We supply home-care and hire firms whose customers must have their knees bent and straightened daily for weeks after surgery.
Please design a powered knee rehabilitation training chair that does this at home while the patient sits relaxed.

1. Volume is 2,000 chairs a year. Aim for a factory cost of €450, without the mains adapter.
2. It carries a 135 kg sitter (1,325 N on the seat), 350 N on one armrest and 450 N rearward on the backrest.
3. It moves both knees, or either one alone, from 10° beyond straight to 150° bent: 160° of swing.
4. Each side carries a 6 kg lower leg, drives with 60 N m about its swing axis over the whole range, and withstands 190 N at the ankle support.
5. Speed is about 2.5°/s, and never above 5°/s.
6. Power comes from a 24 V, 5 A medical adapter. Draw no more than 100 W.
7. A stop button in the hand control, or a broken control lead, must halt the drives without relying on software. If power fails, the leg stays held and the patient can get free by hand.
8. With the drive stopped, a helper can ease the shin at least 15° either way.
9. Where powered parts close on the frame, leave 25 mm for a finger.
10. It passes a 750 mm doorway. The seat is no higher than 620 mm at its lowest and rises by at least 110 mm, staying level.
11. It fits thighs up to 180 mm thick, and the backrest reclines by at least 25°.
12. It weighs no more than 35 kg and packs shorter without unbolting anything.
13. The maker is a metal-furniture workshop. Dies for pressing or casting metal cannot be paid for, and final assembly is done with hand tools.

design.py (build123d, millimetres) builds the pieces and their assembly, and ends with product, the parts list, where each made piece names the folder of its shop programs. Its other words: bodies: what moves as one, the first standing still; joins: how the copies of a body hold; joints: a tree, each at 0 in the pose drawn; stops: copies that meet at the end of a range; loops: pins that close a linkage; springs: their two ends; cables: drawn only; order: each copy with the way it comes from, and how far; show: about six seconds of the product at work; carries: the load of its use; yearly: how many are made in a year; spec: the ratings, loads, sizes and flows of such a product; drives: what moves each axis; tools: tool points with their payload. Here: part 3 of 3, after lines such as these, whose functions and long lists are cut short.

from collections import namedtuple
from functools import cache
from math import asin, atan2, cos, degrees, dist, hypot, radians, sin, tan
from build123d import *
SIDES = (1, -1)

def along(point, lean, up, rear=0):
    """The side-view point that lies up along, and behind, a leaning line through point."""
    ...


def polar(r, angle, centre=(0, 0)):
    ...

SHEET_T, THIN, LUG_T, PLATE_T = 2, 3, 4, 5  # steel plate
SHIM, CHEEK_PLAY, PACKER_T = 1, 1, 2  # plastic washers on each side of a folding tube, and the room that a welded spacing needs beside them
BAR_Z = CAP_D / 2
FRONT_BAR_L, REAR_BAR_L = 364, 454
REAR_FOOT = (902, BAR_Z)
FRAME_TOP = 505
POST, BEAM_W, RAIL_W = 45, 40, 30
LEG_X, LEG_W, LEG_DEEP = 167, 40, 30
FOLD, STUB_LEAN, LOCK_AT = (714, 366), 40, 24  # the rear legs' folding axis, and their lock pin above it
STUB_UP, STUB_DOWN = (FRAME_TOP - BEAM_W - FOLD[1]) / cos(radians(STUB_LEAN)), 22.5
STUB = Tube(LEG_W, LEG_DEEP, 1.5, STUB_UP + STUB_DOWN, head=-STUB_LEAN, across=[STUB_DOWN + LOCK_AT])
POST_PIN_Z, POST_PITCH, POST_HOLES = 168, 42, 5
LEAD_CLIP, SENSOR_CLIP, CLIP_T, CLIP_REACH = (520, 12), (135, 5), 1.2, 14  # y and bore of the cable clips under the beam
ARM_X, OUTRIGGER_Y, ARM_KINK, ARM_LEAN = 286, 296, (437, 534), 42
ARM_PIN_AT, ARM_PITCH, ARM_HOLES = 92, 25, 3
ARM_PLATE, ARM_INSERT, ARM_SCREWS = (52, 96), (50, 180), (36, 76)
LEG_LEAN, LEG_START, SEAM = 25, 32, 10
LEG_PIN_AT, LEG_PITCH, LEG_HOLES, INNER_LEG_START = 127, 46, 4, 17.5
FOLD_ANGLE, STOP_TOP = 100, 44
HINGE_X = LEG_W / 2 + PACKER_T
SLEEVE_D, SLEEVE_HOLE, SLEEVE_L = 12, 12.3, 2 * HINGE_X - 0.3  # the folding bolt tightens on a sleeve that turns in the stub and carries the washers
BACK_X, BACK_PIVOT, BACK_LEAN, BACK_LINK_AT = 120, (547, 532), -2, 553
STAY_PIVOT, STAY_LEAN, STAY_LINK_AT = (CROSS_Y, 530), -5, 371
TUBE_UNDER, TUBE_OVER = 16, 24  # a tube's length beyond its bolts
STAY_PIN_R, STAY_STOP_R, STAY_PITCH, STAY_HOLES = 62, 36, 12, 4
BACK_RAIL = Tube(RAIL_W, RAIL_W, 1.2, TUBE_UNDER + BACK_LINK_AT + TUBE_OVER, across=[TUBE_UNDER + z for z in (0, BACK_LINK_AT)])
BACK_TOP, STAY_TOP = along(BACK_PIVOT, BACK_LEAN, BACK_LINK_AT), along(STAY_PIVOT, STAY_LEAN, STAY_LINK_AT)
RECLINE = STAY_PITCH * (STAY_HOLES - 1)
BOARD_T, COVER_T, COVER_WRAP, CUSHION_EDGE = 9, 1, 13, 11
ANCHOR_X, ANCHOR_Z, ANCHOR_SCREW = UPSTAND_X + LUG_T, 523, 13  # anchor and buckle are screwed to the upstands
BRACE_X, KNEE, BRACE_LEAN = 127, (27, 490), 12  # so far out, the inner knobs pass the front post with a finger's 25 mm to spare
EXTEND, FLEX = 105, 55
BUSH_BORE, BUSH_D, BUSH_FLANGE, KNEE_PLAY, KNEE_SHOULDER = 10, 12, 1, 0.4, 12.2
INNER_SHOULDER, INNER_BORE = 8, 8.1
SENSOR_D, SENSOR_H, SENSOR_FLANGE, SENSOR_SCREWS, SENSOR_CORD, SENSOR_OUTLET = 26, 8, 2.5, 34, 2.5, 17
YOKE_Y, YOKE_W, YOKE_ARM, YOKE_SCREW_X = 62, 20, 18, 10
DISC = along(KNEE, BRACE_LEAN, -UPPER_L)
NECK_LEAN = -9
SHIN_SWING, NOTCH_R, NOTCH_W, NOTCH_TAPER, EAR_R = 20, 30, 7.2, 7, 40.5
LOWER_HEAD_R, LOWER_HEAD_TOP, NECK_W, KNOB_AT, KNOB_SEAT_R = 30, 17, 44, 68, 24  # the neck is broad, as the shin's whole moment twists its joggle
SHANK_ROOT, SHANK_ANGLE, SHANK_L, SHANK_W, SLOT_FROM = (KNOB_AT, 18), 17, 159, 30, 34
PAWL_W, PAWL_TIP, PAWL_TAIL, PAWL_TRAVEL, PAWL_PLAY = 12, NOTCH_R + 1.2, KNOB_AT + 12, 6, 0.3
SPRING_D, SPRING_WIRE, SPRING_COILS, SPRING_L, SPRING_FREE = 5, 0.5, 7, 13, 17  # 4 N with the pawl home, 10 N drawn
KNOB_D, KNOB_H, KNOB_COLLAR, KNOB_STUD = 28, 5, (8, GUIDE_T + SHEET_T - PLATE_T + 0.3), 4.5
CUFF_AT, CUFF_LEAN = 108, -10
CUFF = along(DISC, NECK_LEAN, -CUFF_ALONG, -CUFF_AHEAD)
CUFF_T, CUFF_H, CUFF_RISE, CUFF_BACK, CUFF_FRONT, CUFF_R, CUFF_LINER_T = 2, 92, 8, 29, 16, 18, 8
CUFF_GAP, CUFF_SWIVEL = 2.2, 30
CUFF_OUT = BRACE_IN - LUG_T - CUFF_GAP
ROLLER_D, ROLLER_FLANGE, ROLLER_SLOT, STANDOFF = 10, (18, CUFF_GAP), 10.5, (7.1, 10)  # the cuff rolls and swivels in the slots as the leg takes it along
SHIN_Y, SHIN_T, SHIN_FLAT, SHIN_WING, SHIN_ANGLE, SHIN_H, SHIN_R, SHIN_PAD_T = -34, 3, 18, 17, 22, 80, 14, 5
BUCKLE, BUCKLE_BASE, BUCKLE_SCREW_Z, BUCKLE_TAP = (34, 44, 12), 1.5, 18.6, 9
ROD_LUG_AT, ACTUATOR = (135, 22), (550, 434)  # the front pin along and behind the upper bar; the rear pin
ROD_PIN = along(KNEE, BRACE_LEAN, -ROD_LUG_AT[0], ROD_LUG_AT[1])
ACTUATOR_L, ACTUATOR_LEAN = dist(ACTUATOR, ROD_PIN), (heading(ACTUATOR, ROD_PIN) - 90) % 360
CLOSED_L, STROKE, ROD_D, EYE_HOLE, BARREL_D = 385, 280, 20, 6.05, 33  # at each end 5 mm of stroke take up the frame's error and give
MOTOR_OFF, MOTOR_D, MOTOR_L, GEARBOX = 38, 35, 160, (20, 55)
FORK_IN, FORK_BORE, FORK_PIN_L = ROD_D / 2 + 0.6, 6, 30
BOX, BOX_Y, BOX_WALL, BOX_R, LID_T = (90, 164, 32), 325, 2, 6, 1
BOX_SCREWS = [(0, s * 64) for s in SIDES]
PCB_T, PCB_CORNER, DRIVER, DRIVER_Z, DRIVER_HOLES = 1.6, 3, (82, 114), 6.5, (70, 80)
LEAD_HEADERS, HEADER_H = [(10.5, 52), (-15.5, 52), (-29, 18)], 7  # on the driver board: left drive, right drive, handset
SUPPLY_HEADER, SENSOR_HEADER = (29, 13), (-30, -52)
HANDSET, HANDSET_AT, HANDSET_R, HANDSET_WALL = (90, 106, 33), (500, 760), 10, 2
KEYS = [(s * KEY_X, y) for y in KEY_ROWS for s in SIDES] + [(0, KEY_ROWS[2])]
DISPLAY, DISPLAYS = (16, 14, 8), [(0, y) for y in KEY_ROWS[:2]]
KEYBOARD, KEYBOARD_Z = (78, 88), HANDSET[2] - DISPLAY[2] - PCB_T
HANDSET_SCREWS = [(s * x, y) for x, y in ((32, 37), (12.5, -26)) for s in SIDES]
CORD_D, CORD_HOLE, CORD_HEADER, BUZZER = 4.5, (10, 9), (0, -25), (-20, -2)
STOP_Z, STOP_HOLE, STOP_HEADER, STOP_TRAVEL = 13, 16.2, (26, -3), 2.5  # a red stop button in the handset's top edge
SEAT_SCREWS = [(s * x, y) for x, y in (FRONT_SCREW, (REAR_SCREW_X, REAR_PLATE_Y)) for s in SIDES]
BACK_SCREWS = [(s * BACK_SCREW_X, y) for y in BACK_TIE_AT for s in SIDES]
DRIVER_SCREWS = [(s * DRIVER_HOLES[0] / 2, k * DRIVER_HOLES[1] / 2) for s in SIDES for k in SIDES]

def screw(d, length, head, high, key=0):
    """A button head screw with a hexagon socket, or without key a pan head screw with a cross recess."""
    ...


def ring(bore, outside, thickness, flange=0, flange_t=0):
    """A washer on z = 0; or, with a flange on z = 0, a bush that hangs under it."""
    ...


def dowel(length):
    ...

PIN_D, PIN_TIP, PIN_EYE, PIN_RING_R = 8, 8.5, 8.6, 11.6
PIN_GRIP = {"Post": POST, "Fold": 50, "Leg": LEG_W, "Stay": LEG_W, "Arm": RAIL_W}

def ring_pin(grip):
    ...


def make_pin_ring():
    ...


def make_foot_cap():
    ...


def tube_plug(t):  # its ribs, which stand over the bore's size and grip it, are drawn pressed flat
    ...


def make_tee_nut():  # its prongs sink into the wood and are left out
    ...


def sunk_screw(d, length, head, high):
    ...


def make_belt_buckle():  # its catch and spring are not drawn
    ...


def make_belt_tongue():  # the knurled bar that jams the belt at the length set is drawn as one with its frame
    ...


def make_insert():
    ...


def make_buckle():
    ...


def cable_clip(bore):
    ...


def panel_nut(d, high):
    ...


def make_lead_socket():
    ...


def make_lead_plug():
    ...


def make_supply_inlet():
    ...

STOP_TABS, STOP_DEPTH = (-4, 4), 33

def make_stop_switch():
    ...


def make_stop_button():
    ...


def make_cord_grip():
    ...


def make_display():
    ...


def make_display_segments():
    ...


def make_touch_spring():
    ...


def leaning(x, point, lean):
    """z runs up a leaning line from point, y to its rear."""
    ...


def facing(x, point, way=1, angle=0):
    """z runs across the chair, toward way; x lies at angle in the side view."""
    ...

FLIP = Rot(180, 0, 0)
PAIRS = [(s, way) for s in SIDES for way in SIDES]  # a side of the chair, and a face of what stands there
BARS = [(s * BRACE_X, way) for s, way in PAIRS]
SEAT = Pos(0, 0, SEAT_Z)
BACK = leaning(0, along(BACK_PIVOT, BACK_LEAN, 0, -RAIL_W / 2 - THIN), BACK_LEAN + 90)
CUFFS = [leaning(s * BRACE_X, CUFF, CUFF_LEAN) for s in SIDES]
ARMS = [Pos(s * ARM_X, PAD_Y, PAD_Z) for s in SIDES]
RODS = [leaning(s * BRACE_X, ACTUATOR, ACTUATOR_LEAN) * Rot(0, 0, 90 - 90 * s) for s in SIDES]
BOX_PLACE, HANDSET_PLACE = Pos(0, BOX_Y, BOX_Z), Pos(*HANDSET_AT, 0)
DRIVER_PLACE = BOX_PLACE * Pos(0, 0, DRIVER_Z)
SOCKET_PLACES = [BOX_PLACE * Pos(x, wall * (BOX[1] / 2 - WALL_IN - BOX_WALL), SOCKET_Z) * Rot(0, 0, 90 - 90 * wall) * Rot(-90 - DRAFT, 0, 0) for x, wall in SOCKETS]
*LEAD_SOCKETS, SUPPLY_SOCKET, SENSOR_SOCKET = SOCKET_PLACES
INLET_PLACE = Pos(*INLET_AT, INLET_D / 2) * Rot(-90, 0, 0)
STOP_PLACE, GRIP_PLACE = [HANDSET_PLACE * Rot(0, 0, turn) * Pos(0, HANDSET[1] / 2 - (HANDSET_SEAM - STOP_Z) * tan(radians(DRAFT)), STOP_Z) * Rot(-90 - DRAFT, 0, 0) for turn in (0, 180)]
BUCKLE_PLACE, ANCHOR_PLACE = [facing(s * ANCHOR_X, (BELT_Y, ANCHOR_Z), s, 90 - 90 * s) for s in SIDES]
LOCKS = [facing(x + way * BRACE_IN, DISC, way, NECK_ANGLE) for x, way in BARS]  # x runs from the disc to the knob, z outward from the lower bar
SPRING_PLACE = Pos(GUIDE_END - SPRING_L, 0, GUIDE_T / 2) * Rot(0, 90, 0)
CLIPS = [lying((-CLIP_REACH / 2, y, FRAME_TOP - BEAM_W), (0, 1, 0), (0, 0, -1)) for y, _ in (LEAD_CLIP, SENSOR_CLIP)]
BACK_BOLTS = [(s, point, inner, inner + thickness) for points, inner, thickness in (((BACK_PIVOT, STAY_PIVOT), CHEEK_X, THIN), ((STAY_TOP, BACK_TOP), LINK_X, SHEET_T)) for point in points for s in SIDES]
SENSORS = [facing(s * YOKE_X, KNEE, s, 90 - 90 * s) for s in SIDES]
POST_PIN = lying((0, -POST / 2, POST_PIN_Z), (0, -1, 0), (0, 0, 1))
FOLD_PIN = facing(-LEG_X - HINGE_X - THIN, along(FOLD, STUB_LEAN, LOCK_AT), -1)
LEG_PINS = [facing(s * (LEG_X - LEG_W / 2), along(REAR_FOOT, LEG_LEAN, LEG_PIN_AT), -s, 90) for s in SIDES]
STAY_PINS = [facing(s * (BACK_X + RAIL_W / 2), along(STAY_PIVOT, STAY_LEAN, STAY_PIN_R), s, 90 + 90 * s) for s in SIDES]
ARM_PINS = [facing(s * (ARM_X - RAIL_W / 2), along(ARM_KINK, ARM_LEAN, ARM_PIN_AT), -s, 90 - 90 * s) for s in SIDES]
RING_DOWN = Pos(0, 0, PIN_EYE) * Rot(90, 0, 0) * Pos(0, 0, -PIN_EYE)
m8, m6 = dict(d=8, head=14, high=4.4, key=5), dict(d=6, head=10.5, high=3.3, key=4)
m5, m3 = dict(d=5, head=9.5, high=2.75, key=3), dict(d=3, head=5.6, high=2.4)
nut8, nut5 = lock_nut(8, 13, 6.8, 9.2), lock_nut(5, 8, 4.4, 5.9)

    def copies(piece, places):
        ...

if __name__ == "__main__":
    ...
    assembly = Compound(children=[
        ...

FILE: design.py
        *copies(screw(length=8, **m5), [facing(x + way * (CUFF_OUT - CUFF_T + STANDOFF[1] + 1), CUFF, way) for x, way in BARS]),  # Cuff screw
        *copies(make_buckle(), [cuff * Pos(0, SHIN_Y, 0) for cuff in CUFFS]),  # Buckle
        *copies(sunk_screw(3, 10, 6.72, 1.86), [cuff * Pos(0, SHIN_Y + SHIN_T - 0.04, s * BUCKLE_SCREW_Z) * Rot(-90, 0, 0) for cuff in CUFFS for s in SIDES]),  # Buckle screw
        *copies(make_foot_cap(), [facing(s * length / 2, point, s) for length, point in ((FRONT_BAR_L, (0, BAR_Z)), (REAR_BAR_L, REAR_FOOT)) for s in SIDES]),  # Foot cap
        *copies(tube_plug(BACK_RAIL), [leaning(s * BACK_X, along(top, lean, TUBE_OVER), lean) for top, lean in ((BACK_TOP, BACK_LEAN), (STAY_TOP, STAY_LEAN)) for s in SIDES]),  # Rail plug
        *copies(tube_plug(STUB), [leaning(s * LEG_X, along(FOLD, STUB_LEAN, -down), STUB_LEAN + turn) for down, turn in ((STUB_DOWN, 180), (STUB_DOWN + SEAM, 0)) for s in SIDES]),  # Leg plug
        *copies(screw(length=60, **m8), [facing(s * (LEG_X + HINGE_X + THIN), FOLD, s) for s in SIDES]),  # Fold bolt
        *copies(nut8, [facing(s * (LEG_X - HINGE_X - THIN), FOLD, -s) for s in SIDES]),  # Fold nut
        *copies(ring(8.4, SLEEVE_D, SLEEVE_L), [facing(s * LEG_X - SLEEVE_L / 2, FOLD) for s in SIDES]),  # Fold sleeve
        *copies(ring(SLEEVE_HOLE, 20, SHIM), [facing(s * LEG_X + way * LEG_W / 2, FOLD, way) for s, way in PAIRS]),  # Fold washer
        *copies(screw(length=50, **m8), [facing(s * (BACK_X + outer), point, s) for s, point, _, outer in BACK_BOLTS]),  # Back bolt
        *copies(nut8, [facing(s * (BACK_X - outer), point, -s) for s, point, _, outer in BACK_BOLTS]),  # Back nut
        *copies(ring(8.4, 20, SHIM), [facing(s * BACK_X + way * (inner - SHIM), point, way) for s, point, inner, _ in BACK_BOLTS for way in SIDES]),  # Back washer
        *copies(dowel(35), [facing(s * (BACK_X + RAIL_W / 2), along(STAY_PIVOT, STAY_LEAN, STAY_STOP_R), -s) for s in SIDES]),  # Stay dowel
        POST_PIN * ring_pin(PIN_GRIP["Post"]),  # Post pin-1
        POST_PIN * RING_DOWN * make_pin_ring(),  # Post ring-1
        FOLD_PIN * ring_pin(PIN_GRIP["Fold"]),  # Fold pin-1
        FOLD_PIN * Rot(0, 0, 180) * RING_DOWN * make_pin_ring(),  # Fold ring-1
        *copies(ring_pin(PIN_GRIP["Leg"]), LEG_PINS),  # Leg pin
        *copies(make_pin_ring(), LEG_PINS),  # Leg ring
        *copies(ring_pin(PIN_GRIP["Stay"]), STAY_PINS),  # Stay pin
        *copies(make_pin_ring(), [pin * Rot(0, 0, 180) * RING_DOWN for pin in STAY_PINS]),  # Stay ring
        *copies(ring_pin(PIN_GRIP["Arm"]), ARM_PINS),  # Arm pin
        *copies(make_pin_ring(), [pin * Rot(0, 0, 180) * RING_DOWN for pin in ARM_PINS]),  # Arm ring
        *copies(make_tee_nut(), [place * Pos(x, y, BOARD_T) for place, holes in ((SEAT, SEAT_SCREWS), (BACK, BACK_SCREWS)) for x, y in holes]),  # Tee nut
        *copies(screw(length=16, **m6), [SEAT * Pos(x, y, -PLATE_T) * FLIP for x, y in SEAT_SCREWS]),  # Seat screw
        *copies(screw(length=12, **m6), [BACK * Pos(x, y, -THIN) * FLIP for x, y in BACK_SCREWS]),  # Back screw
        *copies(screw(4, 8, 7.6, 2.2, key=2.5), [arm * Pos(s * ARM_SCREWS[0] / 2, way * ARM_SCREWS[1] / 2, -LUG_T) * FLIP for arm in ARMS for s, way in PAIRS]),  # Pad screw
        BUCKLE_PLACE * make_belt_buckle(),  # Belt buckle-1
        BUCKLE_PLACE * make_belt_tongue(),  # Belt tongue-1
        *copies(screw(length=8, **m5), [place * Pos(s * ANCHOR_SCREW, 0, THIN) for place in (BUCKLE_PLACE, ANCHOR_PLACE) for s in SIDES]),  # Belt screw
        *copies(screw(4.2, 45, 8, 3.1), [BOX_PLACE * Pos(x, y, 0) * FLIP for x, y in BOX_SCREWS]),  # Box screw
        *copies(make_insert(), [DRIVER_PLACE * Pos(x, y, 0) for x, y in DRIVER_SCREWS]),  # Box insert
        *copies(screw(length=5, **m3), [DRIVER_PLACE * Pos(x, y, PCB_T) for x, y in DRIVER_SCREWS]),  # Board screw
        LEAD_SOCKETS[0] * make_lead_socket(),  # Lead socket-1
        LEAD_SOCKETS[1] * make_lead_socket(),  # Right lead socket-1
        LEAD_SOCKETS[2] * make_lead_socket(),  # Handset socket-1
        SUPPLY_SOCKET * make_lead_socket(),  # Supply socket-1
        *copies(panel_nut(12, 2), [socket * Pos(0, 0, BOX_WALL) for socket in (*LEAD_SOCKETS, SUPPLY_SOCKET)]),  # Lead socket nut
        SENSOR_SOCKET * make_lead_socket(),  # Sensor socket-1
        SENSOR_SOCKET * Pos(0, 0, BOX_WALL) * panel_nut(12, 2),  # Sensor socket nut-1
        SENSOR_SOCKET * Pos(0, 0, 1) * make_lead_plug(),  # Sensor plug-1
        LEAD_SOCKETS[0] * Pos(0, 0, 1) * make_lead_plug(),  # Lead plug-1
        LEAD_SOCKETS[1] * Pos(0, 0, 1) * make_lead_plug(),  # Right lead plug-1
        LEAD_SOCKETS[2] * Pos(0, 0, 1) * make_lead_plug(),  # Handset plug-1
        SUPPLY_SOCKET * Pos(0, 0, 1) * make_lead_plug(),  # Supply plug-1
        INLET_PLACE * make_supply_inlet(),  # Supply inlet-1
        STOP_PLACE * make_stop_switch(),  # Stop switch-1
        STOP_PLACE * make_stop_button(),  # Stop button-1

        STOP_PLACE * Pos(0, 0, -HANDSET_WALL - 3) * panel_nut(16, 3),  # Stop switch nut-1
        CLIPS[0] * cable_clip(LEAD_CLIP[1]),  # Cable clip-1
        CLIPS[1] * cable_clip(SENSOR_CLIP[1]),  # Sensor lead clip-1
        *copies(screw(4.2, 9.5, 8, 3.1), [clip * Pos(CLIP_REACH, 2 * CLIP_T + 0.1, 0) * Rot(-90, 0, 0) for clip in CLIPS]),  # Clip screw
        *copies(make_display(), [HANDSET_PLACE * Pos(x, y, KEYBOARD_Z + PCB_T) for x, y in DISPLAYS]),  # Display
        *copies(make_display_segments(), [HANDSET_PLACE * Pos(x, y, KEYBOARD_Z + PCB_T) for x, y in DISPLAYS]),  # Display segments
        *copies(make_touch_spring(), [HANDSET_PLACE * Pos(x, y, KEYBOARD_Z + PCB_T) for x, y in KEYS]),  # Touch spring
        GRIP_PLACE * make_cord_grip(),  # Cord grip-1
        *copies(make_insert(), [HANDSET_PLACE * Pos(x, y, KEYBOARD_Z + PCB_T) * FLIP for x, y in HANDSET_SCREWS]),  # Handset insert
        *copies(screw(length=8, **m3), [HANDSET_PLACE * Pos(x, y, KEYBOARD_Z - HANDSET_WALL) * FLIP for x, y in HANDSET_SCREWS]),  # Handset screw
    ])

# ---------------------------------------------------------------- product

LEGS = ("left", "right")  # in the order of SIDES
X_WAY, Y_WAY, Z_WAY = Vector(1, 0, 0), Vector(0, 1, 0), Vector(0, 0, 1)
WHITE, CREAM, GREY, BLUE, BLACK = "#e6e6e8 paint", "#e4e6d6 plastic", "#b9b9bb plastic", "#1a56b0 plastic", "black plastic"
STEEL, STRONG_STEEL, ZINC, FLAKE = "mild steel S235", "structural steel S355", "zinc steel", "zinc flake steel"
THRUST, ROD_SPEED, TRIP_TORQUE = 2700, 6, 70  # N, mm/s, N m
ROD_UNIT = (f"electric linear actuator 24 V 2 A, {THRUST} N, {ROD_SPEED} mm/s, stroke {STROKE}, self-locking to 6000 N, "
            "with reed counter, end-of-stroke switches and bushed eyes")  # stroke and closed length to order
BELT_LATCH = "quick-release buckle for 50 mm webbing, screw-on, with adjusting tongue, 3 kN"
STOP_UNIT = "panel push button 16 mm, latching, flush, red, break contact, 3 A"


def n(piece, *numbers):
    return [f"{piece}-{k}" for k in numbers]


def every(piece, count):
    return n(piece, *range(1, count + 1))


def made(material, finish, *names, **more):
    return {name: {"folder": name.lower().replace(" ", "_"), "material": material, "finish": finish, **more} for name in names}


def bought(name, *names, **more):
    return {piece: {"bought": name, **more} for piece in names}


def thread(male, d, pitch, start, end):
    return {"male": male, "d": d, "pitch": pitch, "from": start, "to": end}


def lean_way(lean):
    return Vector(0, *along((0, 0), lean, 1))


def put(names, way, travel=60, **more):
    return {"put": [names] if isinstance(names, str) else names, "from": way, "travel": travel, **more}


def first(name):
    return {"put": [name]}


def group(name, *steps):
    return {"group": name, "steps": list(steps)}


def rod_length(swing):
    """Pin to pin, with the brace swung up by swing."""
    return dist(ACTUATOR, along(KNEE, BRACE_LEAN - swing, -ROD_LUG_AT[0], ROD_LUG_AT[1]))


def rod_lever(swing):
    """The push rod's lever about the knee axis, in mm."""
    return degrees(rod_length(swing + 0.5) - rod_length(swing - 0.5))


# What the rod gives at the ends of the range, where the controller slows it to 1 mm/s. Between them its lever grows sixfold and would give 369 N m:
# there the controller holds it to 60 N m, and the supervisor cuts the motors at TRIP_TORQUE.
KNEE_TORQUE = int(THRUST * min(rod_lever(-FLEX), rod_lever(EXTEND)) / 1000)
KNEE_SPEED = round(degrees(ROD_SPEED / hypot(*ROD_LUG_AT)), 1)


def hinge(name, on, moves, x, point, way=1, **more):
    return {"name": name, "type": "hinge", "on": on, "moves": moves, "at": (x, *point), "axis": (way, 0, 0), **more}


def slide(name, on, moves, at, axis, travel, **more):
    return {"name": name, "type": "slide", "on": on, "moves": moves, "at": at, "axis": axis, "range": travel, **more}


PIN_OUT = {kind: grip + PIN_TIP + 2 for kind, grip in PIN_GRIP.items()}
PIN_FREE = {kind: out - 4.3 for kind, out in PIN_OUT.items()} | {"Stay": PIN_OUT["Stay"] - RAIL_W}  # drawn back until only the first wall holds it
RING_PINS = [("post pin", "front foot", "Post", 1, POST_PIN), ("fold pin", "rear legs", "Fold", 1, FOLD_PIN)] + [
    (f"{leg} {kind.lower()} pin", on, kind, k + 1, places[k]) for kind, on, places in (("Leg", "rear legs", LEG_PINS), ("Stay", "stays", STAY_PINS), ("Arm", "frame", ARM_PINS)) for k, leg in enumerate(LEGS)
]

BOX_SOCKETS, BOX_PLUGS = [[f"{lead} {part}" for lead in ("Lead", "Right lead", "Handset", "Supply", "Sensor")] for part in ("socket", "plug")]
BOX_POLES = [(4, 5, "nickel"), (7, 3, "nickel"), (5, 3, "nickel"), (2, 5, "nickel"), (6, 3, "blackened steel")]  # pins, amperes and finish of each
BOX_NUTS = [*every("Lead socket nut", 4), "Sensor socket nut-1"]
OUTRIGGERS = ["Outrigger-1", "Right outrigger-1"]
UPPER_COPIES = dict(enumerate(("Upper bar-1", "Inner upper bar-1", "Inner upper bar-2", "Upper bar-2"), 1))  # in the order of PAIRS
HINGE_COPIES = dict(enumerate((*every("Hinge plate", 3), "Lock plate-1"), 1))
FRAME_PIECES = {  # by their number of copies
    1: ["Beam", "Post head", "Inner post", "Rear cross", "Left side arm", "Right side arm", "Knee plate", "Belt plate", "Seat plate", "Seat board", "Seat foam", "Seat cover",
        "Outrigger", "Right outrigger", "Sensor yoke", "Sensor socket nut", "Cable clip", "Sensor lead clip",
        "Control box", "Box lid", "Driver board", *BOX_SOCKETS, *BOX_PLUGS, "Belt anchor", "Belt buckle", "Belt tongue", "Thigh belt"],
    2: ["Leg stub", "Cross collar", "Cross cap", "Arch saddle", "Arch strap", "Arm riser", "Arm socket", "Back lug", "Quadrant", "Leg plug", "Fork pin", "Fork nut", "Clip screw",
        "Knee sensor", "Yoke screw", "Box screw",
        "Thigh shell", "Thigh liner"],  # the shells rise with the thighs, and swing aside with the belt when its tongue is let go
    4: ["Knee lug", "Actuator lug", "Knee bush", "Back bolt", "Back nut", "Tee nut", "Seat screw", "Sensor screw", "Box insert", "Board screw", "Belt screw", "Lead socket nut"],
    8: ["Back washer"],
}
RAISED = {"post pin": PIN_FREE["Post"], "front height": POST_PITCH * (POST_HOLES - 1)}
bodies = {
    "front foot": [],  # stands still; the handset, which lies loose at the end of its lead, counts with it
    "frame": [copy for count, pieces in FRAME_PIECES.items() for piece in pieces for copy in every(piece, count)],
    "rear legs": [*every("Rear leg", 2), *every("Leg elbow", 2), "Rung-1", *every("Hinge packer", 4), *HINGE_COPIES.values(), *every("Hinge stop", 2), *n("Leg plug", 3, 4),
                  *every("Fold bolt", 2), *every("Fold nut", 2), *every("Fold sleeve", 2), *every("Fold washer", 4)],
    "rear foot": ["Rear bar-1", *every("Inner leg", 2), *n("Foot cap", 3, 4)],
    "stays": [*every("Stay", 2), "Stay tie-1", *every("Stay dowel", 2), *n("Rail plug", 3, 4)],
    "back": [*every("Back rail", 2), *every("Back tie", 2), *every("Rail plug", 2), "Back board-1", "Back foam-1", "Back cover-1", *n("Tee nut", 5, 6, 7, 8), *every("Back screw", 4)],
    "stop button": ["Stop button-1"],
    **{name: [f"{kind} pin-{k}", f"{kind} ring-{k}"] for name, _, kind, k, _ in RING_PINS},
}
joints = [
    slide("front height", "front foot", "frame", (0, 0, POST_PIN_Z), Z_WAY, [0, RAISED["front height"]], comes_out=True, after={"post pin": PIN_FREE["Post"]}, holds_by=["Post pin-1", "Inner post-1"]),
    hinge("fold", "frame", "rear legs", 0, FOLD, -1, range=[0, FOLD_ANGLE], after=RAISED | {"fold pin": PIN_FREE["Fold"]}, holds_by=["Fold pin-1", "Leg stub-2"]),
    slide("rear height", "rear legs", "rear foot", (LEG_X, *REAR_FOOT), -lean_way(LEG_LEAN), [0, LEG_PITCH * (LEG_HOLES - 1)], comes_out=True, after=RAISED | {f"{leg} leg pin": PIN_FREE["Leg"] for leg in LEGS}, holds_by=["Leg pin-1", "Inner leg-1"]),
    hinge("recline", "frame", "stays", 0, STAY_PIVOT, -1, range=[0, RECLINE], after={f"{leg} stay pin": PIN_FREE["Stay"] for leg in LEGS}, holds_by=["Stay pin-1", "Quadrant-1"]),
    hinge("back", "frame", "back", 0, BACK_PIVOT, -1),
    slide("stop button", "front foot", "stop button", STOP_PLACE.position, -STOP_PLACE.z_axis.direction, [0, STOP_TRAVEL]),
    *[slide(name, on, name, place.position, place.z_axis.direction, [0, PIN_OUT[kind]], comes_out=True) for name, on, kind, _, place in RING_PINS],
]
stops = [
    {"joint": "fold", "at": 0, "between": ["Hinge stop-1", "Leg stub-1"]},
    {"joint": "fold", "at": FOLD_ANGLE, "between": ["Hinge stop-1", "Leg stub-1"]},
    *[{"joint": "recline", "at": at, "between": ["Stay dowel-1", "Quadrant-1"]} for at in (0, RECLINE)],
]
joins = [
    # MIG welds
    *[[a, "Beam-1", "weld"] for a in ("Post head-1", "Rear cross-1", "Knee plate-1", "Belt plate-1", "Seat plate-1", *OUTRIGGERS, *every("Cross collar", 2))],
    ["Inner post-1", "Post head-1", "weld"], ["Knee plate-1", "Post head-1", "weld"], ["Foot post-1", "Front bar-1", "weld"],
    *[[a, "Knee plate-1", "weld"] for a in every("Knee lug", 4)],
    *[[a, "Rear cross-1", "weld"] for a in (*every("Leg stub", 2), *every("Cross collar", 2), *every("Cross cap", 2), *every("Actuator lug", 4), *every("Back lug", 2), *every("Quadrant", 2))],
    *[[f"Back rail-{k}", f"Back tie-{j}", "weld"] for k in (1, 2) for j in (1, 2)],
    *[[f"{cushion} foam-1", f"{cushion} board-1", "glue"] for cushion in ("Seat", "Back")],
    *[[f"{cushion} cover-1", f"{cushion} board-1", "glue"] for cushion in ("Seat", "Back")],  # tacked with glue, then stapled
    ["Seat cover-1", "Seat foam-1", "glue"],  # under the front, where the foam overhangs the board
    *[[f"Foot cap-{k}", "Front bar-1" if k < 3 else "Rear bar-1", "press"] for k in range(1, 5)],
    *[[f"Tee nut-{k}", "Seat board-1" if k < 5 else "Back board-1", "press"] for k in range(1, 9)],
    *[[a, "Control box-1", "press"] for a in every("Box insert", 4)], *[[a, "Handset front-1", "press"] for a in every("Handset insert", 4)],  # knurled and set hot
    *[[f"Display segments-{k}", f"Display-{k}", "glue"] for k in (1, 2)],  # one potted part as sold
    ["Cord grip-1", "Handset back-1", "snap"], ["Handset face-1", "Handset front-1", "glue"],
    *[[a, "Handset board-1", "solder"] for a in (*every("Display", 2), *every("Touch spring", len(KEYS)))],
]
loops, drives, tools, springs, benches, fitting = [], [], [], [], [], []

for k, (leg, s) in enumerate(zip(LEGS, SIDES), 1):
    two, x, out = (2 * k - 1, 2 * k), s * BRACE_X, s * X_WAY  # the copies on a brace's or tube's +x and -x face
    faces, four = list(zip(two, SIDES)), range(4 * k - 3, 4 * k + 1)
    bodies |= {
        f"{leg} brace": [*[UPPER_COPIES[j] for j in two], f"{leg.title()} dial-1", f"Brace tie-{k}", *n("Rod lug", *two), *n("Disc drum", *two), *n("Disc axle", *two), *n("Axle screw", *two),
                         *[f"{piece}-{k}" for piece in ("Knee screw", "Knee washer", "Knee nut", "Inner knee screw", "Magnet nut", "Knee magnet")], f"Fork pin-{k + 2}", f"Fork nut-{k + 2}"],
        f"{leg} shin": [f"Left lower bar-{k}", f"Right lower bar-{k}", *[f"Pawl {part}-{j}" for part in ("guide", "cover", "spring") for j in two]],
        f"{leg} cuff": [f"Cuff shell-{k}", f"Cuff liner-{k}", f"Shin plate-{k}", f"Shin pad-{k}", f"Buckle-{k}", *n("Buckle screw", *two), f"Cuff strap-{k}",
                        *[f"Cuff {part}-{j}" for part in ("standoff", "roller", "felt", "washer", "screw") for j in two]],
        f"{leg} actuator": [f"Actuator housing-{k}", f"Actuator motor-{k}"],
        f"{leg} rod": [f"Actuator rod-{k}"],
        f"{leg} armrest": [f"Arm tube-{k}", f"Arm plate-{k}", f"Arm insert-{k}", f"Arm pad-{k}", *n("Pad screw", *four)],
        f"{leg} link": [*n("Back link", *two), *n("Back bolt", k + 4, k + 6), *n("Back nut", k + 4, k + 6), *n("Back washer", *[j + more for j in two for more in (8, 12)])],
        **{f"pawl {j}": [f"Pawl-{j}", f"Knob-{j}"] for j in two},
    }
    joints += [
        hinge(f"{leg} knee", "frame", f"{leg} brace", x, KNEE, -1, range=[-FLEX, EXTEND]),
        hinge(f"{leg} actuator swing", "frame", f"{leg} actuator", x, ACTUATOR),
        slide(f"{leg} push rod", f"{leg} actuator", f"{leg} rod", (x, *ACTUATOR), lean_way(ACTUATOR_LEAN), [rod_length(swing) - ACTUATOR_L for swing in (-FLEX, EXTEND)],
              holds_by=[f"Actuator housing-{k}", f"Actuator rod-{k}"]),
        hinge(f"{leg} shin disc", f"{leg} brace", f"{leg} shin", x, DISC, -1, range=[-SHIN_SWING, SHIN_SWING], after={f"pawl {j}": PAWL_TRAVEL for j in two}, holds_by=[f"Pawl-{two[0]}", UPPER_COPIES[two[0]]]),
        {"name": f"{leg} cuff", "type": "turn-slide", "on": f"{leg} shin", "moves": f"{leg} cuff", "at": (x, *CUFF), "axis": -lean_way(NECK_LEAN - SHANK_ANGLE), "about": X_WAY,
         "range": {"slide": [SLOT_FROM - CUFF_AT, SHANK_L - CUFF_AT], "turn": [-CUFF_SWIVEL, CUFF_SWIVEL]}, "holds_by": [f"Cuff felt-{two[0]}", f"Left lower bar-{k}"]},
        slide(f"{leg} arm height", "frame", f"{leg} armrest", (s * ARM_X, *ARM_KINK), lean_way(ARM_LEAN), [0, ARM_PITCH * (ARM_HOLES - 1)], comes_out=True, after={f"{leg} arm pin": PIN_FREE["Arm"]}, holds_by=[f"Arm pin-{k}", f"Arm tube-{k}"]),
        hinge(f"{leg} link", "stays", f"{leg} link", s * BACK_X, STAY_TOP),
    ]
    for j, way in faces:
        lock, lower = LOCKS[j - 1], f"{'Left' if way > 0 else 'Right'} lower bar-{k}"
        joints.append(slide(f"pawl {j}", f"{leg} shin", f"pawl {j}", (lock * Pos(KNOB_AT, 0, PLATE_T / 2)).position, -lean_way(NECK_LEAN), [0, PAWL_TRAVEL]))
        springs.append({"copy": f"Pawl spring-{j}", "from": [f"pawl {j}", (lock * SPRING_PLACE).position], "to": [f"{leg} shin", (lock * SPRING_PLACE * Pos(0, 0, SPRING_L)).position]})
        stops += [{"joint": f"pawl {j}", "at": at, "between": [f"Pawl-{j}", other]} for at, other in ((0, UPPER_COPIES[j]), (PAWL_TRAVEL, f"Pawl guide-{j}"))]
        joins += [[UPPER_COPIES[j], f"Brace tie-{k}", "weld"], [f"Rod lug-{j}", f"Brace tie-{k}", "weld"], [f"Knee bush-{j}", f"Knee lug-{j}", "press"],
                  [f"Pawl guide-{j}", lower, "weld"], [f"Pawl cover-{j}", f"Pawl guide-{j}", "weld"], [f"Cuff standoff-{j}", f"Cuff shell-{k}", "press"],
                  [f"Hinge packer-{j}", f"Leg elbow-{k}", "weld"], [HINGE_COPIES[j], f"Hinge packer-{j}", "weld"], [HINGE_COPIES[j], f"Hinge stop-{k}", "weld"]]
    stops += [{"joint": f"{leg} cuff.slide", "at": end - CUFF_AT, "between": [f"Cuff roller-{two[0]}", f"Left lower bar-{k}"]} for end in (SLOT_FROM, SHANK_L)]
    stops += [{"joint": f"{leg} shin disc", "at": at, "between": [f"Pawl-{j}", UPPER_COPIES[j]]} for at in (-SHIN_SWING, SHIN_SWING) for j in two]
    joins += [[f"{a}-{k}", f"{b}-{k}", how] for a, b, how in (
        ("Arm socket", "Arm riser", "weld"), ("Arm plate", "Arm tube", "weld"), ("Leg elbow", "Rear leg", "weld"),
        ("Arm pad", "Arm insert", "overmould"), ("Thigh liner", "Thigh shell", "glue"), ("Cuff liner", "Cuff shell", "glue"), ("Shin pad", "Shin plate", "glue"),
        ("Cuff strap", "Buckle", "sew"), ("Knee magnet", "Magnet nut", "glue"),
        ("Stay dowel", "Stay", "press"), ("Rail plug", "Back rail", "press"), ("Leg plug", "Leg stub", "press"))]
    joins += [[f"{leg.title()} side arm-1", other, "weld"] for other in (OUTRIGGERS[k - 1], f"Arm riser-{k}")]
    joins += [[f"Arch {part}-{k}", OUTRIGGERS[k - 1], "weld"] for part in ("saddle", "strap")]
    joins += [[f"Inner leg-{k}", "Rear bar-1", "weld"], [f"Rear leg-{k}", "Rung-1", "weld"], [f"Stay-{k}", "Stay tie-1", "weld"],
              [f"Rail plug-{k + 2}", f"Stay-{k}", "press"], [f"Leg plug-{k + 2}", f"Leg elbow-{k}", "press"],
              [f"{leg.title()} dial-1", f"Upper bar-{k}", "glue"]]
    loops += [{"between": [f"{leg} rod", f"{leg} brace"], "at": (x, *ROD_PIN), "axis": X_WAY}, {"between": [f"{leg} link", "back"], "at": (s * BACK_X, *BACK_TOP), "axis": X_WAY}]
    drives.append({"joint": f"{leg} knee", "by": [f"Actuator housing-{k}", f"Actuator rod-{k}"], "rated": KNEE_TORQUE, "peak": TRIP_TORQUE, "speed": KNEE_SPEED,
                   "brake": True})
    tools.append({"on": f"Cuff shell-{k}", "at": (x, *CUFF), "payload_kg": 6})

    shin_up, ahead = lean_way(NECK_LEAN), -lean_way(CUFF_LEAN - 90)
    benches += [
        group(f"{leg} shin plate", first(f"Shin plate-{k}"), put(f"Buckle-{k}", ahead), put(n("Buckle screw", *two), -ahead), put(f"Shin pad-{k}", -ahead)),
        *[group(f"lower bar {j}", first(f"{'Left' if way > 0 else 'Right'} lower bar-{k}"), put(f"Pawl guide-{j}", way * X_WAY), put(f"Pawl cover-{j}", way * X_WAY),
                put(f"Pawl spring-{j}", shin_up), put(f"Pawl-{j}", shin_up), put(f"Knob-{j}", way * X_WAY)) for j, way in faces],
        group(
            f"{leg} shin", first(f"Cuff shell-{k}"), *[put(f"Cuff standoff-{j}", -way * X_WAY, 20) for j, way in faces],
            put(f"@{leg} shin plate", ahead), {"put": [f"Cuff strap-{k}"], "in_place": "threaded"}, put(f"Cuff liner-{k}", lean_way(CUFF_LEAN), 100),
            *[put(part, way * X_WAY) for j, way in faces for part in (f"Cuff roller-{j}", f"@lower bar {j}", f"Cuff felt-{j}", f"Cuff washer-{j}", f"Cuff screw-{j}")],
        ),
        group(
            f"{leg} brace", first(f"Brace tie-{k}"), put(n("Rod lug", *two), lean_way(BRACE_LEAN - 135)), *[put(UPPER_COPIES[j], way * X_WAY) for j, way in faces], put(f"{leg.title()} dial-1", out),
            put([f"Actuator housing-{k}", f"Actuator motor-{k}", f"Actuator rod-{k}"], -lean_way(ACTUATOR_LEAN), 100),
            *[put(f"Fork {part}-{k + 2}", way, path=[clear * way, -80 * Z_WAY]) for part, way, clear in (("pin", -out, 42), ("nut", out, 12))],
            *[put(f"Disc drum-{j}", -way * X_WAY, path=[-6 * way * X_WAY, -90 * shin_up]) for j, way in faces], put(f"@{leg} shin", -shin_up, 90),
            *[step for j, way in faces for step in (put(f"Disc axle-{j}", -way * X_WAY, path=[-26 * way * X_WAY, -60 * shin_up]), put(f"Axle screw-{j}", way * X_WAY))],
        ),
        group(f"{leg} magnet", first(f"Magnet nut-{k}"), put(f"Knee magnet-{k}", -out, 10)),
        group(f"{leg} arm pad", first(f"Arm insert-{k}"), put(f"Arm pad-{k}", Z_WAY)),
        group(f"{leg} armrest", first(f"Arm tube-{k}"), put(f"Arm plate-{k}", Z_WAY), put(f"@{leg} arm pad", Z_WAY), put(n("Pad screw", *four), -Z_WAY, 20)),
        group(f"{leg} thigh shell", first(f"Thigh shell-{k}"), put(f"Thigh liner-{k}", -Z_WAY, 120)),
    ]
    fitting += [
        put(f"@{leg} brace", -Z_WAY, 80),
        *[put(part, way, path=[clear * way, -100 * Y_WAY]) for part, way, clear in (
            (f"Inner knee screw-{k}", out, 27), (f"@{leg} magnet", -out, 10), (f"Knee screw-{k}", out, 27), (f"Knee washer-{k}", -out, 14), (f"Knee nut-{k}", -out, 13))],
        put(f"Fork pin-{k}", -out, 42), put(f"Fork nut-{k}", out, 12),
    ]


def sides(piece, way=1, travel=60, start=1):
    """Two steps: one copy from each side; way = -1 from the middle."""
    return [put(f"{piece}-{start + k}", way * s * X_WAY, travel) for k, s in enumerate(SIDES)]


def back_bolts(start):
    """The two bolts of one axis of the backrest's linkage, with their washers and nuts."""
    return [put(n("Back washer", *range(2 * start - 1, 2 * start + 3)), Y_WAY, 30), *sides("Back bolt", start=start), *sides("Back nut", -1, 20, start)]


def ring_pins(kind):
    return [put([f"{kind} pin-{k}", f"{kind} ring-{k}"], place.z_axis.direction, PIN_OUT[kind]) for _, _, name, k, place in RING_PINS if name == kind]


def cushion(name, way, start):
    return group(name.lower(), first(f"{name} board-1"), put(n("Tee nut", *range(start, start + 4)), way), put(f"{name} foam-1", way), put(f"{name} cover-1", way, 100))


STUB_WAY, LEG_WAY, STAY_WAY, BACK_WAY = lean_way(STUB_LEAN), lean_way(LEG_LEAN), lean_way(STAY_LEAN), lean_way(BACK_LEAN + 90)
SOCKET_WAYS = [place.z_axis.direction for place in SOCKET_PLACES]
STOP_WAY = STOP_PLACE.z_axis.direction
order = [
    first("Beam-1"), put("Post head-1", -Y_WAY), put("Inner post-1", -Z_WAY, 80), put("Rear cross-1", Y_WAY), *sides("Cross collar", travel=180),
    put(every("Actuator lug", 4), -Z_WAY), put(every("Leg stub", 2), -Z_WAY), *sides("Cross cap"),
    *[put(copy, s * X_WAY) for copy, s in zip(OUTRIGGERS, SIDES)], put(every("Arch saddle", 2), -Z_WAY), put(every("Arch strap", 2), Z_WAY),
    put(["Left side arm-1", "Right side arm-1"], Y_WAY), put(every("Arm riser", 2), Z_WAY), put(every("Arm socket", 2), Z_WAY), put(["Knee plate-1", "Belt plate-1", "Seat plate-1"], Z_WAY),
    put(every("Knee lug", 4), -Z_WAY), put([*every("Back lug", 2), *every("Quadrant", 2)], Z_WAY),
    *[put(f"Knee bush-{j}", way * X_WAY, 20) for j, (_, way) in enumerate(BARS, 1)], put(n("Leg plug", 1, 2), -STUB_WAY),
    group("front foot", first("Front bar-1"), put("Foot post-1", Z_WAY), *sides("Foot cap")),
    group("rear foot", first("Rear bar-1"), put(every("Inner leg", 2), LEG_WAY), *sides("Foot cap", start=3)),
    group("rear legs", first("Rung-1"), *sides("Rear leg"), put(every("Leg elbow", 2), STUB_WAY),
          *[put(copy, way * X_WAY) for j, (_, way) in enumerate(PAIRS, 1) for copy in (f"Hinge packer-{j}", HINGE_COPIES[j])],
          put(every("Hinge stop", 2), lean_way(STUB_LEAN - 90)), put(n("Leg plug", 3, 4), STUB_WAY, 100)),
    *sides("Fold sleeve"), *[put(f"Fold washer-{j}", way * X_WAY, 20) for j, (_, way) in enumerate(PAIRS, 1)],
    put("@rear legs", -STUB_WAY, 100), *sides("Fold bolt", travel=70), *sides("Fold nut", -1, 20), *ring_pins("Fold"),
    put("@rear foot", -LEG_WAY, 300), *ring_pins("Leg"), put("@front foot", -Z_WAY, 330), *ring_pins("Post"),
    cushion("Seat", Z_WAY, 1), put("@seat", Z_WAY, 100), put(every("Seat screw", 4), -Z_WAY, 100),
    cushion("Back", BACK_WAY, 5),
    group("backrest", first("Back tie-1"), put(every("Back rail", 2), -BACK_WAY), put("Back tie-2", BACK_WAY), put(every("Rail plug", 2), lean_way(BACK_LEAN)), put("@back", BACK_WAY), put(every("Back screw", 4), -BACK_WAY, 20)),
    put("@backrest", Z_WAY, 100), *back_bolts(1),
    group("stays", first("Stay tie-1"), *sides("Stay"), put(n("Rail plug", 3, 4), STAY_WAY)),
    put("@stays", STAY_WAY, 110), *back_bolts(3), *sides("Stay dowel", -1, 40), *ring_pins("Stay"),
    put(every("Back link", 4), Y_WAY), *back_bolts(5), *back_bolts(7),
    group("control box", first("Control box-1"), put(every("Box insert", 4), Z_WAY), put("Driver board-1", Z_WAY), put(every("Board screw", 4), Z_WAY),
          *[put(f"{socket}-1", -way, path=[-11 * way, 30 * Z_WAY]) for socket, way in zip(BOX_SOCKETS, SOCKET_WAYS)],
          *[put(nut, way, 20) for nut, way in zip(BOX_NUTS, SOCKET_WAYS)], put("Box lid-1", Z_WAY)),
    put("@control box", -Z_WAY, 100), put(every("Box screw", 2), -Z_WAY, 100), *[put(f"{plug}-1", way, 12) for plug, way in zip(BOX_PLUGS, SOCKET_WAYS)], put("Supply inlet-1", Z_WAY),
    put(["Cable clip-1", "Sensor lead clip-1"], -Z_WAY), put(every("Clip screw", 2), -Z_WAY, 20),
    *benches, *fitting,
    group("knee sensors", first("Sensor yoke-1"), *sides("Knee sensor"), put(n("Sensor screw", 1, 2), X_WAY, 20), put(n("Sensor screw", 3, 4), -X_WAY, 20)),
    put("@knee sensors", -Z_WAY, path=[-60 * Z_WAY, 100 * Y_WAY, -100 * Z_WAY]), put(every("Yoke screw", 2), -Z_WAY, 20),
    *[put(f"@{leg} armrest", lean_way(ARM_LEAN), 120) for leg in LEGS], *ring_pins("Arm"),
    *[put(f"@{leg} thigh shell", Z_WAY, 130) for leg in LEGS], put(["Belt buckle-1", "Belt tongue-1"], X_WAY), put("Belt anchor-1", -X_WAY),
    {"put": ["Thigh belt-1"], "in_place": "threaded"},  # sewn round its anchor on the bench beforehand
    put(n("Belt screw", 1, 2), X_WAY, 20), put(n("Belt screw", 3, 4), -X_WAY, 20),
    group("handset board", first("Handset board-1"), *[put([f"Display-{k}", f"Display segments-{k}"], Z_WAY) for k in (1, 2)], put(every("Touch spring", len(KEYS)), Z_WAY)),
    group("handset front", first("Handset front-1"), put(every("Handset insert", 4), -Z_WAY)),
    group("handset", first("Handset back-1"), put("Cord grip-1", GRIP_PLACE.z_axis.direction, 20), put(["Stop switch-1", "Stop button-1"], STOP_WAY, 40), put("Stop switch nut-1", -STOP_WAY, path=[-34 * STOP_WAY, 40 * Z_WAY]),
          put("@handset board", Z_WAY), put("@handset front", Z_WAY), put(every("Handset screw", 4), -Z_WAY, 25), put("Handset face-1", Z_WAY)),
    put("@handset", Z_WAY),
]


def lead(d, *stations, finish="black rubber"):
    """A cable through stations (point, direction) on the frame, or (point, direction, body)."""
    return {"d": d, "finish": finish, "through": [[body[0] if body else "frame", Vector(point), Vector(way).normalized()] for point, way, *body in stations]}


def at(place, *point):
    return (place * Pos(*point)).position


def in_clip(clip, reach, angle):
    """Through a clip under the beam, reach from its middle."""
    y, bore = clip
    x, z = polar(reach, angle, (-CLIP_REACH / 2, FRAME_TOP - BEAM_W - CLIP_T - bore / 2))
    return [((x, y + end, z), Y_WAY) for end in (-10, 10)]


def along_beam(k):
    """From a plug in the box's rear wall to the clip under the beam."""
    return [(at(SOCKET_PLACES[k], 0, 0, 35), Y_WAY), *in_clip(LEAD_CLIP, 3.4, (-45, -135, 135, 45)[k])]


def sensor_lead(k):
    """From a knee sensor, under the yoke and through its clip, to the plug in the box's front wall."""
    s, under = SIDES[k], FRAME_TOP - BEAM_W - 10
    outlet = at(SENSORS[k], 0, -SENSOR_OUTLET, SENSOR_H / 2 - 1)
    return lead(SENSOR_CORD, (outlet, -Z_WAY), ((outlet.X, YOKE_Y - YOKE_W / 2, under), Y_WAY), *in_clip(SENSOR_CLIP, SENSOR_CORD / 2, 90 - 90 * s),
                (at(SENSOR_SOCKET, -s * SENSOR_CORD / 2, 0, 35), Y_WAY), finish="grey rubber")


def down_leg(x):
    """From the clip down behind the rear legs, x from the middle."""
    return [((x - 105, 640, 448), (0.7, 1, 0)), ((x, 760, 400), (0.2, 1, -1)), ((x, 880, 200), (0, 0.42, -1))]


def on_driver(x, y):
    return at(DRIVER_PLACE, x, y, PCB_T + HEADER_H)


def into_supply(pole):
    """A crimp contact of the supply plug, which lies flat on the driver board; pole 1 is plus."""
    return at(DRIVER_PLACE, SUPPLY_HEADER[0] + 2 * pole, SUPPLY_HEADER[1] + 7, PCB_T + 4.5)


def in_handset(x, y, z, way):
    return at(HANDSET_PLACE, x, y, z), way, "front foot"


# Rails
#   24 V, 5 A: outside medical adapter - screw-locked inlet and lead - 5 A fuse - motor relay - reverse diode and suppressor - two H-bridges.
#   5 V, 1 A: step-down module ahead of the relay, for controller, supervisor, relay coil, sensors and handset.
# Drives: each actuator hangs on one H-bridge by a four-core lead (motor pair of 0.5 mm2; reed counter and ground of 0.14).
#   The controller sets each bridge's current limit, 2 A at most, and its speed from the level chosen and the brace's angle.
#   The screw locks itself, so there is no brake; one hand opens the belt's buckle, which frees both thighs. The rods rest while a stretch is held.
# Knee sensors: two channels each, by four-core leads into one six-pin plug; 4.5 counts a degree all through the range, whatever the frame gives.
#   On the finished chair each channel is programmed through that plug to a span of 180 degrees, with 2.5 V midway between the steel stops.
#   Channel A goes to the controller, which ends the range and checks the angle against the reed count.
#   Channel B goes to the supervisor and to two comparators, the limit switches: 1.5 degrees past either end they block that direction at the bridge.
#   The steel stops stand OVERRUN past the ends. The rod's own switches only guard it while it is unpinned.
#   The brace turns under the seat, not at the knee, and the slot follows one strapping over part of the range only: each session's two ends
#   are taught with the leg strapped in, and the automatic mode keeps between them.
# Supervisor: a second chip reads channel B and a shunt in each motor's own lead, which carries the current while the bridge chops too,
#   and holds the relay in only while it pulses. It lets go at TRIP_TORQUE, over 5 degrees a second, past a limit switch,
#   or if current flows and the brace does not follow.
# Handset: five cores (5 V, ground, serial in and out, stop). No plug on the box fits another's socket.
# Stop: the red button in the handset latches and opens the relay's coil circuit, as a broken or unplugged lead does; no chip lies between.
#   The 5 V stays on, so that the rods can be run back once the button is released.
cables = [
    *[lead(CORD_D, *along_beam(k), ((s * 50, 590, 420), (s, 0.5, -0.3)), ((s * 130, 606, 411), (s, 0, 0.2)), (at(RODS[k], MOTOR_OFF + 6, 0, GEARBOX[0] - 10), lean_way(ACTUATOR_LEAN), f"{LEGS[k]} actuator"))
      for k, s in enumerate(SIDES)],
    lead(CORD_D, *along_beam(2), *down_leg(135), ((150, 950, 45), (0.3, 0.3, -1)), ((230, 965, CORD_D / 2), X_WAY, "front foot"), ((370, 790, CORD_D / 2), -Y_WAY, "front foot"), ((440, 620, CORD_D / 2), X_WAY, "front foot"),
         *[in_handset(0, y, STOP_Z, Y_WAY) for y in (-HANDSET[1] / 2 - 12, 10 - HANDSET[1] / 2)], in_handset(0, CORD_HEADER[1] - 5, KEYBOARD_Z - 3.5, (0, 1, 0.5))),
    lead(CORD_D, *along_beam(3), *down_leg(127), ((120, 945, 55), (-0.1, 0.6, -1)), (INLET_PLACE.position, Y_WAY, "front foot")),
    *[sensor_lead(k) for k in range(2)],
    *[lead(3, (at(socket, 0, 0, -10), -wall * Y_WAY), (on_driver(*header), (0, -wall, -0.6)), finish="grey rubber")
      for socket, header, wall in (*zip(LEAD_SOCKETS, LEAD_HEADERS, (1, 1, 1)), (SENSOR_SOCKET, SENSOR_HEADER, -1))],
    *[lead(1.6, (at(SUPPLY_SOCKET, 2 * pole, 0, -10), -Y_WAY), (into_supply(pole), -Y_WAY), finish=finish) for pole, finish in ((1, "red rubber"), (-1, "black rubber"))],
    *[lead(1.2, (at(STOP_PLACE, x, 0, -STOP_DEPTH), -Y_WAY, "front foot"), in_handset(14 + x / 2, 12 + x / 2, STOP_Z + 3, (1, -0.2, 0.3)),
           in_handset(STOP_HEADER[0] + x / 4, STOP_HEADER[1] + 5, KEYBOARD_Z - 2.5, -Y_WAY), finish="red rubber") for x in STOP_TABS],
]

product = {
    "name": "Powered knee rehabilitation chair",
    "yearly": 2000,
    "pieces": {
        **made(STEEL, WHITE, "Post head", "Inner post", "Cross cap", "Leg stub", "Sensor yoke", "Left side arm", "Right side arm", "Arm riser", "Arm socket",
               "Knee lug", "Actuator lug", "Back lug", "Quadrant", "Foot post", "Front bar", "Rear bar", "Inner leg", "Rear leg", "Leg elbow", "Rung",
               "Hinge plate", "Lock plate", "Hinge packer", "Hinge stop", "Back rail", "Back tie", "Stay", "Stay tie", "Back link", "Arm tube", "Arm plate"),
        **made(STRONG_STEEL, WHITE, "Beam", "Rear cross", "Cross collar", "Outrigger", "Right outrigger", "Arch saddle", "Arch strap", "Knee plate", "Belt plate", "Seat plate"),
        **made(STEEL, "#d6d6d8 paint", "Brace tie", "Rod lug", "Pawl guide", "Pawl cover"),
        **made(STRONG_STEEL, "#d6d6d8 paint", "Upper bar", "Inner upper bar", "Left lower bar", "Right lower bar"),
        **made(STRONG_STEEL, ZINC, "Pawl"),
        **made(STEEL, ZINC, "Arm insert", "Belt anchor"),
        **made("brass C360", "nickel", "Magnet nut"),
        **made("spring steel", "steel", "Pawl spring"),
        **made("acetal (POM)", "white plastic", "Cuff roller"),
        **made("aluminium 5052-H32", "black paint", "Box lid"),
        **made("free-cutting steel 11SMnPb30", "nickel", "Disc axle"),
        **made("aluminium 5052-H32", "#5b8f7e paint", "Left dial", "Right dial"),
        **made("aluminium 5052-H32", "#deded4 paint", "Cuff shell"),
        **made("plywood", "plywood", "Seat board", "Back board"),
        **made("foam", "#e8e0c0 plastic", "Seat foam", "Back foam"),
        **made("leather", "#cbcbcd plastic", "Seat cover", "Back cover"),  # leatherette
        **made("foam", "#262626 plastic", "Arm pad"),
        **made("foam", BLUE, "Thigh liner", "Cuff liner", "Shin pad"),
        **made("fabric", GREY, "Thigh belt", "Cuff strap"),
        **made("ABS", CREAM, "Thigh shell", "Disc drum", "Shin plate"),
        **made("ABS V0", BLACK, "Control box"),
        **made("ABS", "white plastic", "Handset back", "Handset front"),
        **made("acrylic", "#3c3c3e plastic", "Handset face"),
        **made("FR4", "FR4", "Driver board", "Handset board"),
        **bought(ROD_UNIT, "Actuator housing", material="aluminium and zinc", finish="aluminium", grams=620),
        **bought(ROD_UNIT, "Actuator motor", material="steel", finish="aluminium", grams=330),
        **bought(ROD_UNIT, "Actuator rod", material="aluminium", finish="aluminium", grams=330),
        **bought("socket shoulder bolt 6 x 30 with M5 thread, 12.9, zinc flake", "Fork pin", material="alloy steel 12.9", finish=FLAKE, grams=10, threads=[thread(True, 5, 0.8, (0, 0, -FORK_PIN_L), (0, 0, -FORK_PIN_L - 9.5))]),
        **bought("socket shoulder bolt 10 x 12 with M8 thread, 12.9, zinc flake", "Knee screw", material="alloy steel 12.9", finish=FLAKE, grams=22, threads=[thread(True, 8, 1.25, (0, 0, -KNEE_SHOULDER), (0, 0, -KNEE_SHOULDER - 13))]),
        **bought("socket shoulder bolt 10 x 8 with M8 thread and locking patch, 12.9, zinc flake", "Inner knee screw", material="alloy steel 12.9", finish=FLAKE, grams=20, threads=[thread(True, 8, 1.25, (0, 0, -INNER_SHOULDER), (0, 0, -INNER_SHOULDER - 13))]),
        **bought("touchless Hall angle sensor 5 V 20 mA, 360 degrees, 12 bit, two independent outputs 0.5 to 4.5 V with programmable zero and span, potted, with lead", "Knee sensor", material="pbt", finish=GREY, grams=9),
        **bought("neodymium disc magnet 10 x 3, magnetised across its diameter", "Knee magnet", material="NdFeB", finish="nickel", grams=1.8),
        **bought("flanged plain bush 10 x 12 x 6, flange 18, plastic", "Knee bush", material="filled pa6 with solid lubricant", finish="dark grey plastic", grams=0.6),
        **bought("ISO7040 M5", "Fork nut"), **bought("ISO7089 M8", "Knee washer"),
        **bought("ISO7040 M8", "Knee nut", finish="blackened steel"), **bought("ISO7040 M8", "Fold nut", "Back nut"),
        **bought("ISO7380 M8x16", "Axle screw", finish=ZINC), **bought("ISO7380 M8x60", "Fold bolt", finish=ZINC), **bought("ISO7380 M8x50", "Back bolt", finish=ZINC),  # the back's pivots: their lock nuts are only run up to the cheeks
        **bought("ISO7380 M5x8", "Cuff screw", "Belt screw", finish=ZINC), **bought("ISO7380 M6x16", "Seat screw", finish=ZINC), **bought("ISO7380 M6x12", "Back screw", finish=ZINC), **bought("ISO7380 M4x8", "Pad screw", finish=ZINC),
        # Axle, cuff, belt, seat, back and pad screws and the knobs carry a nylon locking patch on the thread
        **bought("TAPPING 4.2x45", "Box screw", finish="blackened steel"), **bought("TAPPING 4.2x9.5", "Clip screw", "Yoke screw"), **bought("ISO10642 M3x10", "Buckle screw"), **bought("ISO7045 M3x8", "Handset screw"),
        **bought("ISO7045 M3x5", "Board screw", "Sensor screw"), **bought("INSERT M3x4", "Box insert", "Handset insert"),
        **bought("ISO2338 6x35", "Stay dowel"), **bought("STANDOFF M5x10", "Cuff standoff"),
        **bought("large washer ISO7093 M5, 15 x 1, zinc steel", "Cuff washer", material="mild steel", finish=ZINC, grams=1.2),
        **bought("felt washer 10 x 15 x 2", "Cuff felt", material="felt", finish="grey felt", grams=0.1),
        **bought("nylon washer 8.4 x 20 x 1", "Back washer", material="PA6", finish="white plastic", grams=0.3),
        **bought("nylon washer 12.3 x 20 x 1", "Fold washer", material="PA6", finish="white plastic", grams=0.2),

        **bought(f"steel spacer sleeve 8.4 x {SLEEVE_D}, cut to {SLEEVE_L:.1f}", "Fold sleeve", material="mild steel", finish=ZINC, grams=20),
        **bought("flat fluted knob 28 with collar 8 and stud M5", "Knob", material="PA6 and steel", finish="#8d8d90 plastic", grams=6, threads=[thread(True, 5, 0.8, (0, 0, 0), (0, 0, -KNOB_STUD))]),
        **bought(BELT_LATCH, "Belt buckle", material="steel and acetal", finish=ZINC, grams=62), **bought(BELT_LATCH, "Belt tongue", material="steel", finish=ZINC, grams=28),
        **bought("cam buckle for 30 mm webbing, screw-on", "Buckle", material="acetal (POM)", finish="#f0f2e4 plastic", grams=14, threads=[thread(False, 3, 0.5, (0, 0, s * BUCKLE_SCREW_Z), (0, -BUCKLE_TAP, s * BUCKLE_SCREW_Z)) for s in SIDES]),
        **bought("rubber ferrule for tube dia. 42", "Foot cap", material="rubber", finish="black rubber", grams=22),
        **bought("tube end plug for tube 40 x 30", "Leg plug", material="polyethylene", finish="white plastic", grams=6),
        **bought("tube end plug for tube 30 x 30", "Rail plug", material="polyethylene", finish="white plastic", grams=5),
        **{f"{kind} {part}": {"bought": f"detent pin {PIN_D} x {grip} with ring, stainless, 30 kN double shear", "material": "stainless steel 304", "finish": "stainless steel", "grams": grams}
           for kind, grip in PIN_GRIP.items() for part, grams in (("pin", 7 + 0.4 * grip), ("ring", 1.45))},
        **bought("drive-in tee nut M6, barrel 8, flange 19, steel", "Tee nut", material="mild steel", finish="zinc steel", grams=3.8, threads=[thread(False, 6, 1, (0, 0, -7.7), (0, 0, 1.3))]),
        **{socket: {"bought": f"GX aviation connector, 12 mm panel socket, {pins} pins, 125 V, {amps} A", "material": "zinc alloy, nickel plated", "finish": finish, "grams": 6.3, "threads": [thread(True, 12, 1, (0, 0, 0), (0, 0, 9.5))]}
           for socket, (pins, amps, finish) in zip(BOX_SOCKETS, BOX_POLES)},
        **{plug: {"bought": f"GX aviation plug GX12-{pins}, {pins} contacts, 5 mm cable, 125 V, {amps} A", "material": "zinc alloy, nickel plated", "finish": finish, "grams": 12.7, "threads": [thread(False, 12, 1, (0, 0, 3.5), (0, 0, 8.5))]}
           for plug, (pins, amps, finish) in zip(BOX_PLUGS, BOX_POLES)},
        **bought("panel nut M12 x 1, 2 thick", "Lead socket nut", material="brass, nickel plated", finish="nickel", grams=1, threads=[thread(False, 12, 1, (0, 0, 0), (0, 0, 2))]),
        **bought("panel nut M12 x 1, 2 thick, black", "Sensor socket nut", material="brass, black nickel plated", finish="blackened steel", grams=1, threads=[thread(False, 12, 1, (0, 0, 0), (0, 0, 2))]),
        **bought("GX aviation in-line socket GX12-2, 2 pins, 5 mm cable, 125 V, 5 A", "Supply inlet", material="zinc alloy, nickel plated", finish="nickel", grams=13),
        **bought(STOP_UNIT, "Stop switch", material="stainless steel 304", finish="stainless steel", grams=13.7, threads=[thread(True, 16, 1, (0, 0, 0), (0, 0, -15))]),
        **bought(STOP_UNIT, "Stop button", material="stainless steel 304", finish="red paint", grams=2.3),
        **bought(STOP_UNIT, "Stop switch nut", material="nickel brass", finish="nickel", grams=2.4, threads=[thread(False, 16, 1, (0, 0, 0), (0, 0, 3))]),
        **bought("nylon P-clip 12 mm, 10 wide, M4, black", "Cable clip", material="pa6", finish=BLACK, grams=1, flexible=True),
        **bought("nylon P-clip 5 mm, 10 wide, M4, black", "Sensor lead clip", material="pa6", finish=BLACK, grams=0.6, flexible=True),
        **bought("LED display, two digits of 0.36 inch, white, common cathode", "Display", material="epoxy", finish="#5a5a5c plastic", grams=1.8),
        **bought("LED display, two digits of 0.36 inch, white, common cathode", "Display segments", material="epoxy", finish="white plastic", grams=0.1),
        **bought("touch key spring 11 x 7", "Touch spring", material="stainless steel 304", finish="nickel", grams=0.3),
        **bought("strain relief bushing, hole 10 x 9, round cord 5", "Cord grip", material="pa6", finish=BLACK, grams=0.95),
    },
    "bodies": bodies,
    "joins": joins,
    "joints": joints,
    "stops": stops,
    "loops": loops,
    "springs": springs,
    "drives": drives,
    "tools": tools,
    "order": order,
    "cables": cables,
    "carries": [{"on": ["Seat cover-1"], "newtons": 1325}],
    "show": [
        {"move": {"left knee": EXTEND, "left cuff.slide": 50}, "seconds": 1.5},
        {"move": {"left knee": -FLEX, "left cuff.slide": -70, "right knee": EXTEND, "right cuff.slide": 50}, "seconds": 2},
        {"move": {"left knee": EXTEND / 2, "left cuff.slide": 50, "right knee": -FLEX, "right cuff.slide": -70}, "seconds": 2},
        {"move": {"left knee": 0, "left cuff.slide": 0, "right knee": 0, "right cuff.slide": 0}, "seconds": 1},
    ],
    "spec": {
        "grams": 31000,
        "volts": 24,
        "watts": 100,
        "work": [{"drive": f"{leg} push rod", "by": "motor", "out": f"{leg} knee", "travel": EXTEND + FLEX, "newtons": 35000, "rated": THRUST} for leg in LEGS],
        "loads": [{"on": "Arm pad-1", "newtons": 350}, {"on": "Back cover-1", "newtons": 450, "way": Y_WAY}, {"on": "Cuff shell-1", "newtons": 190, "way": Y_WAY}],
    },
}
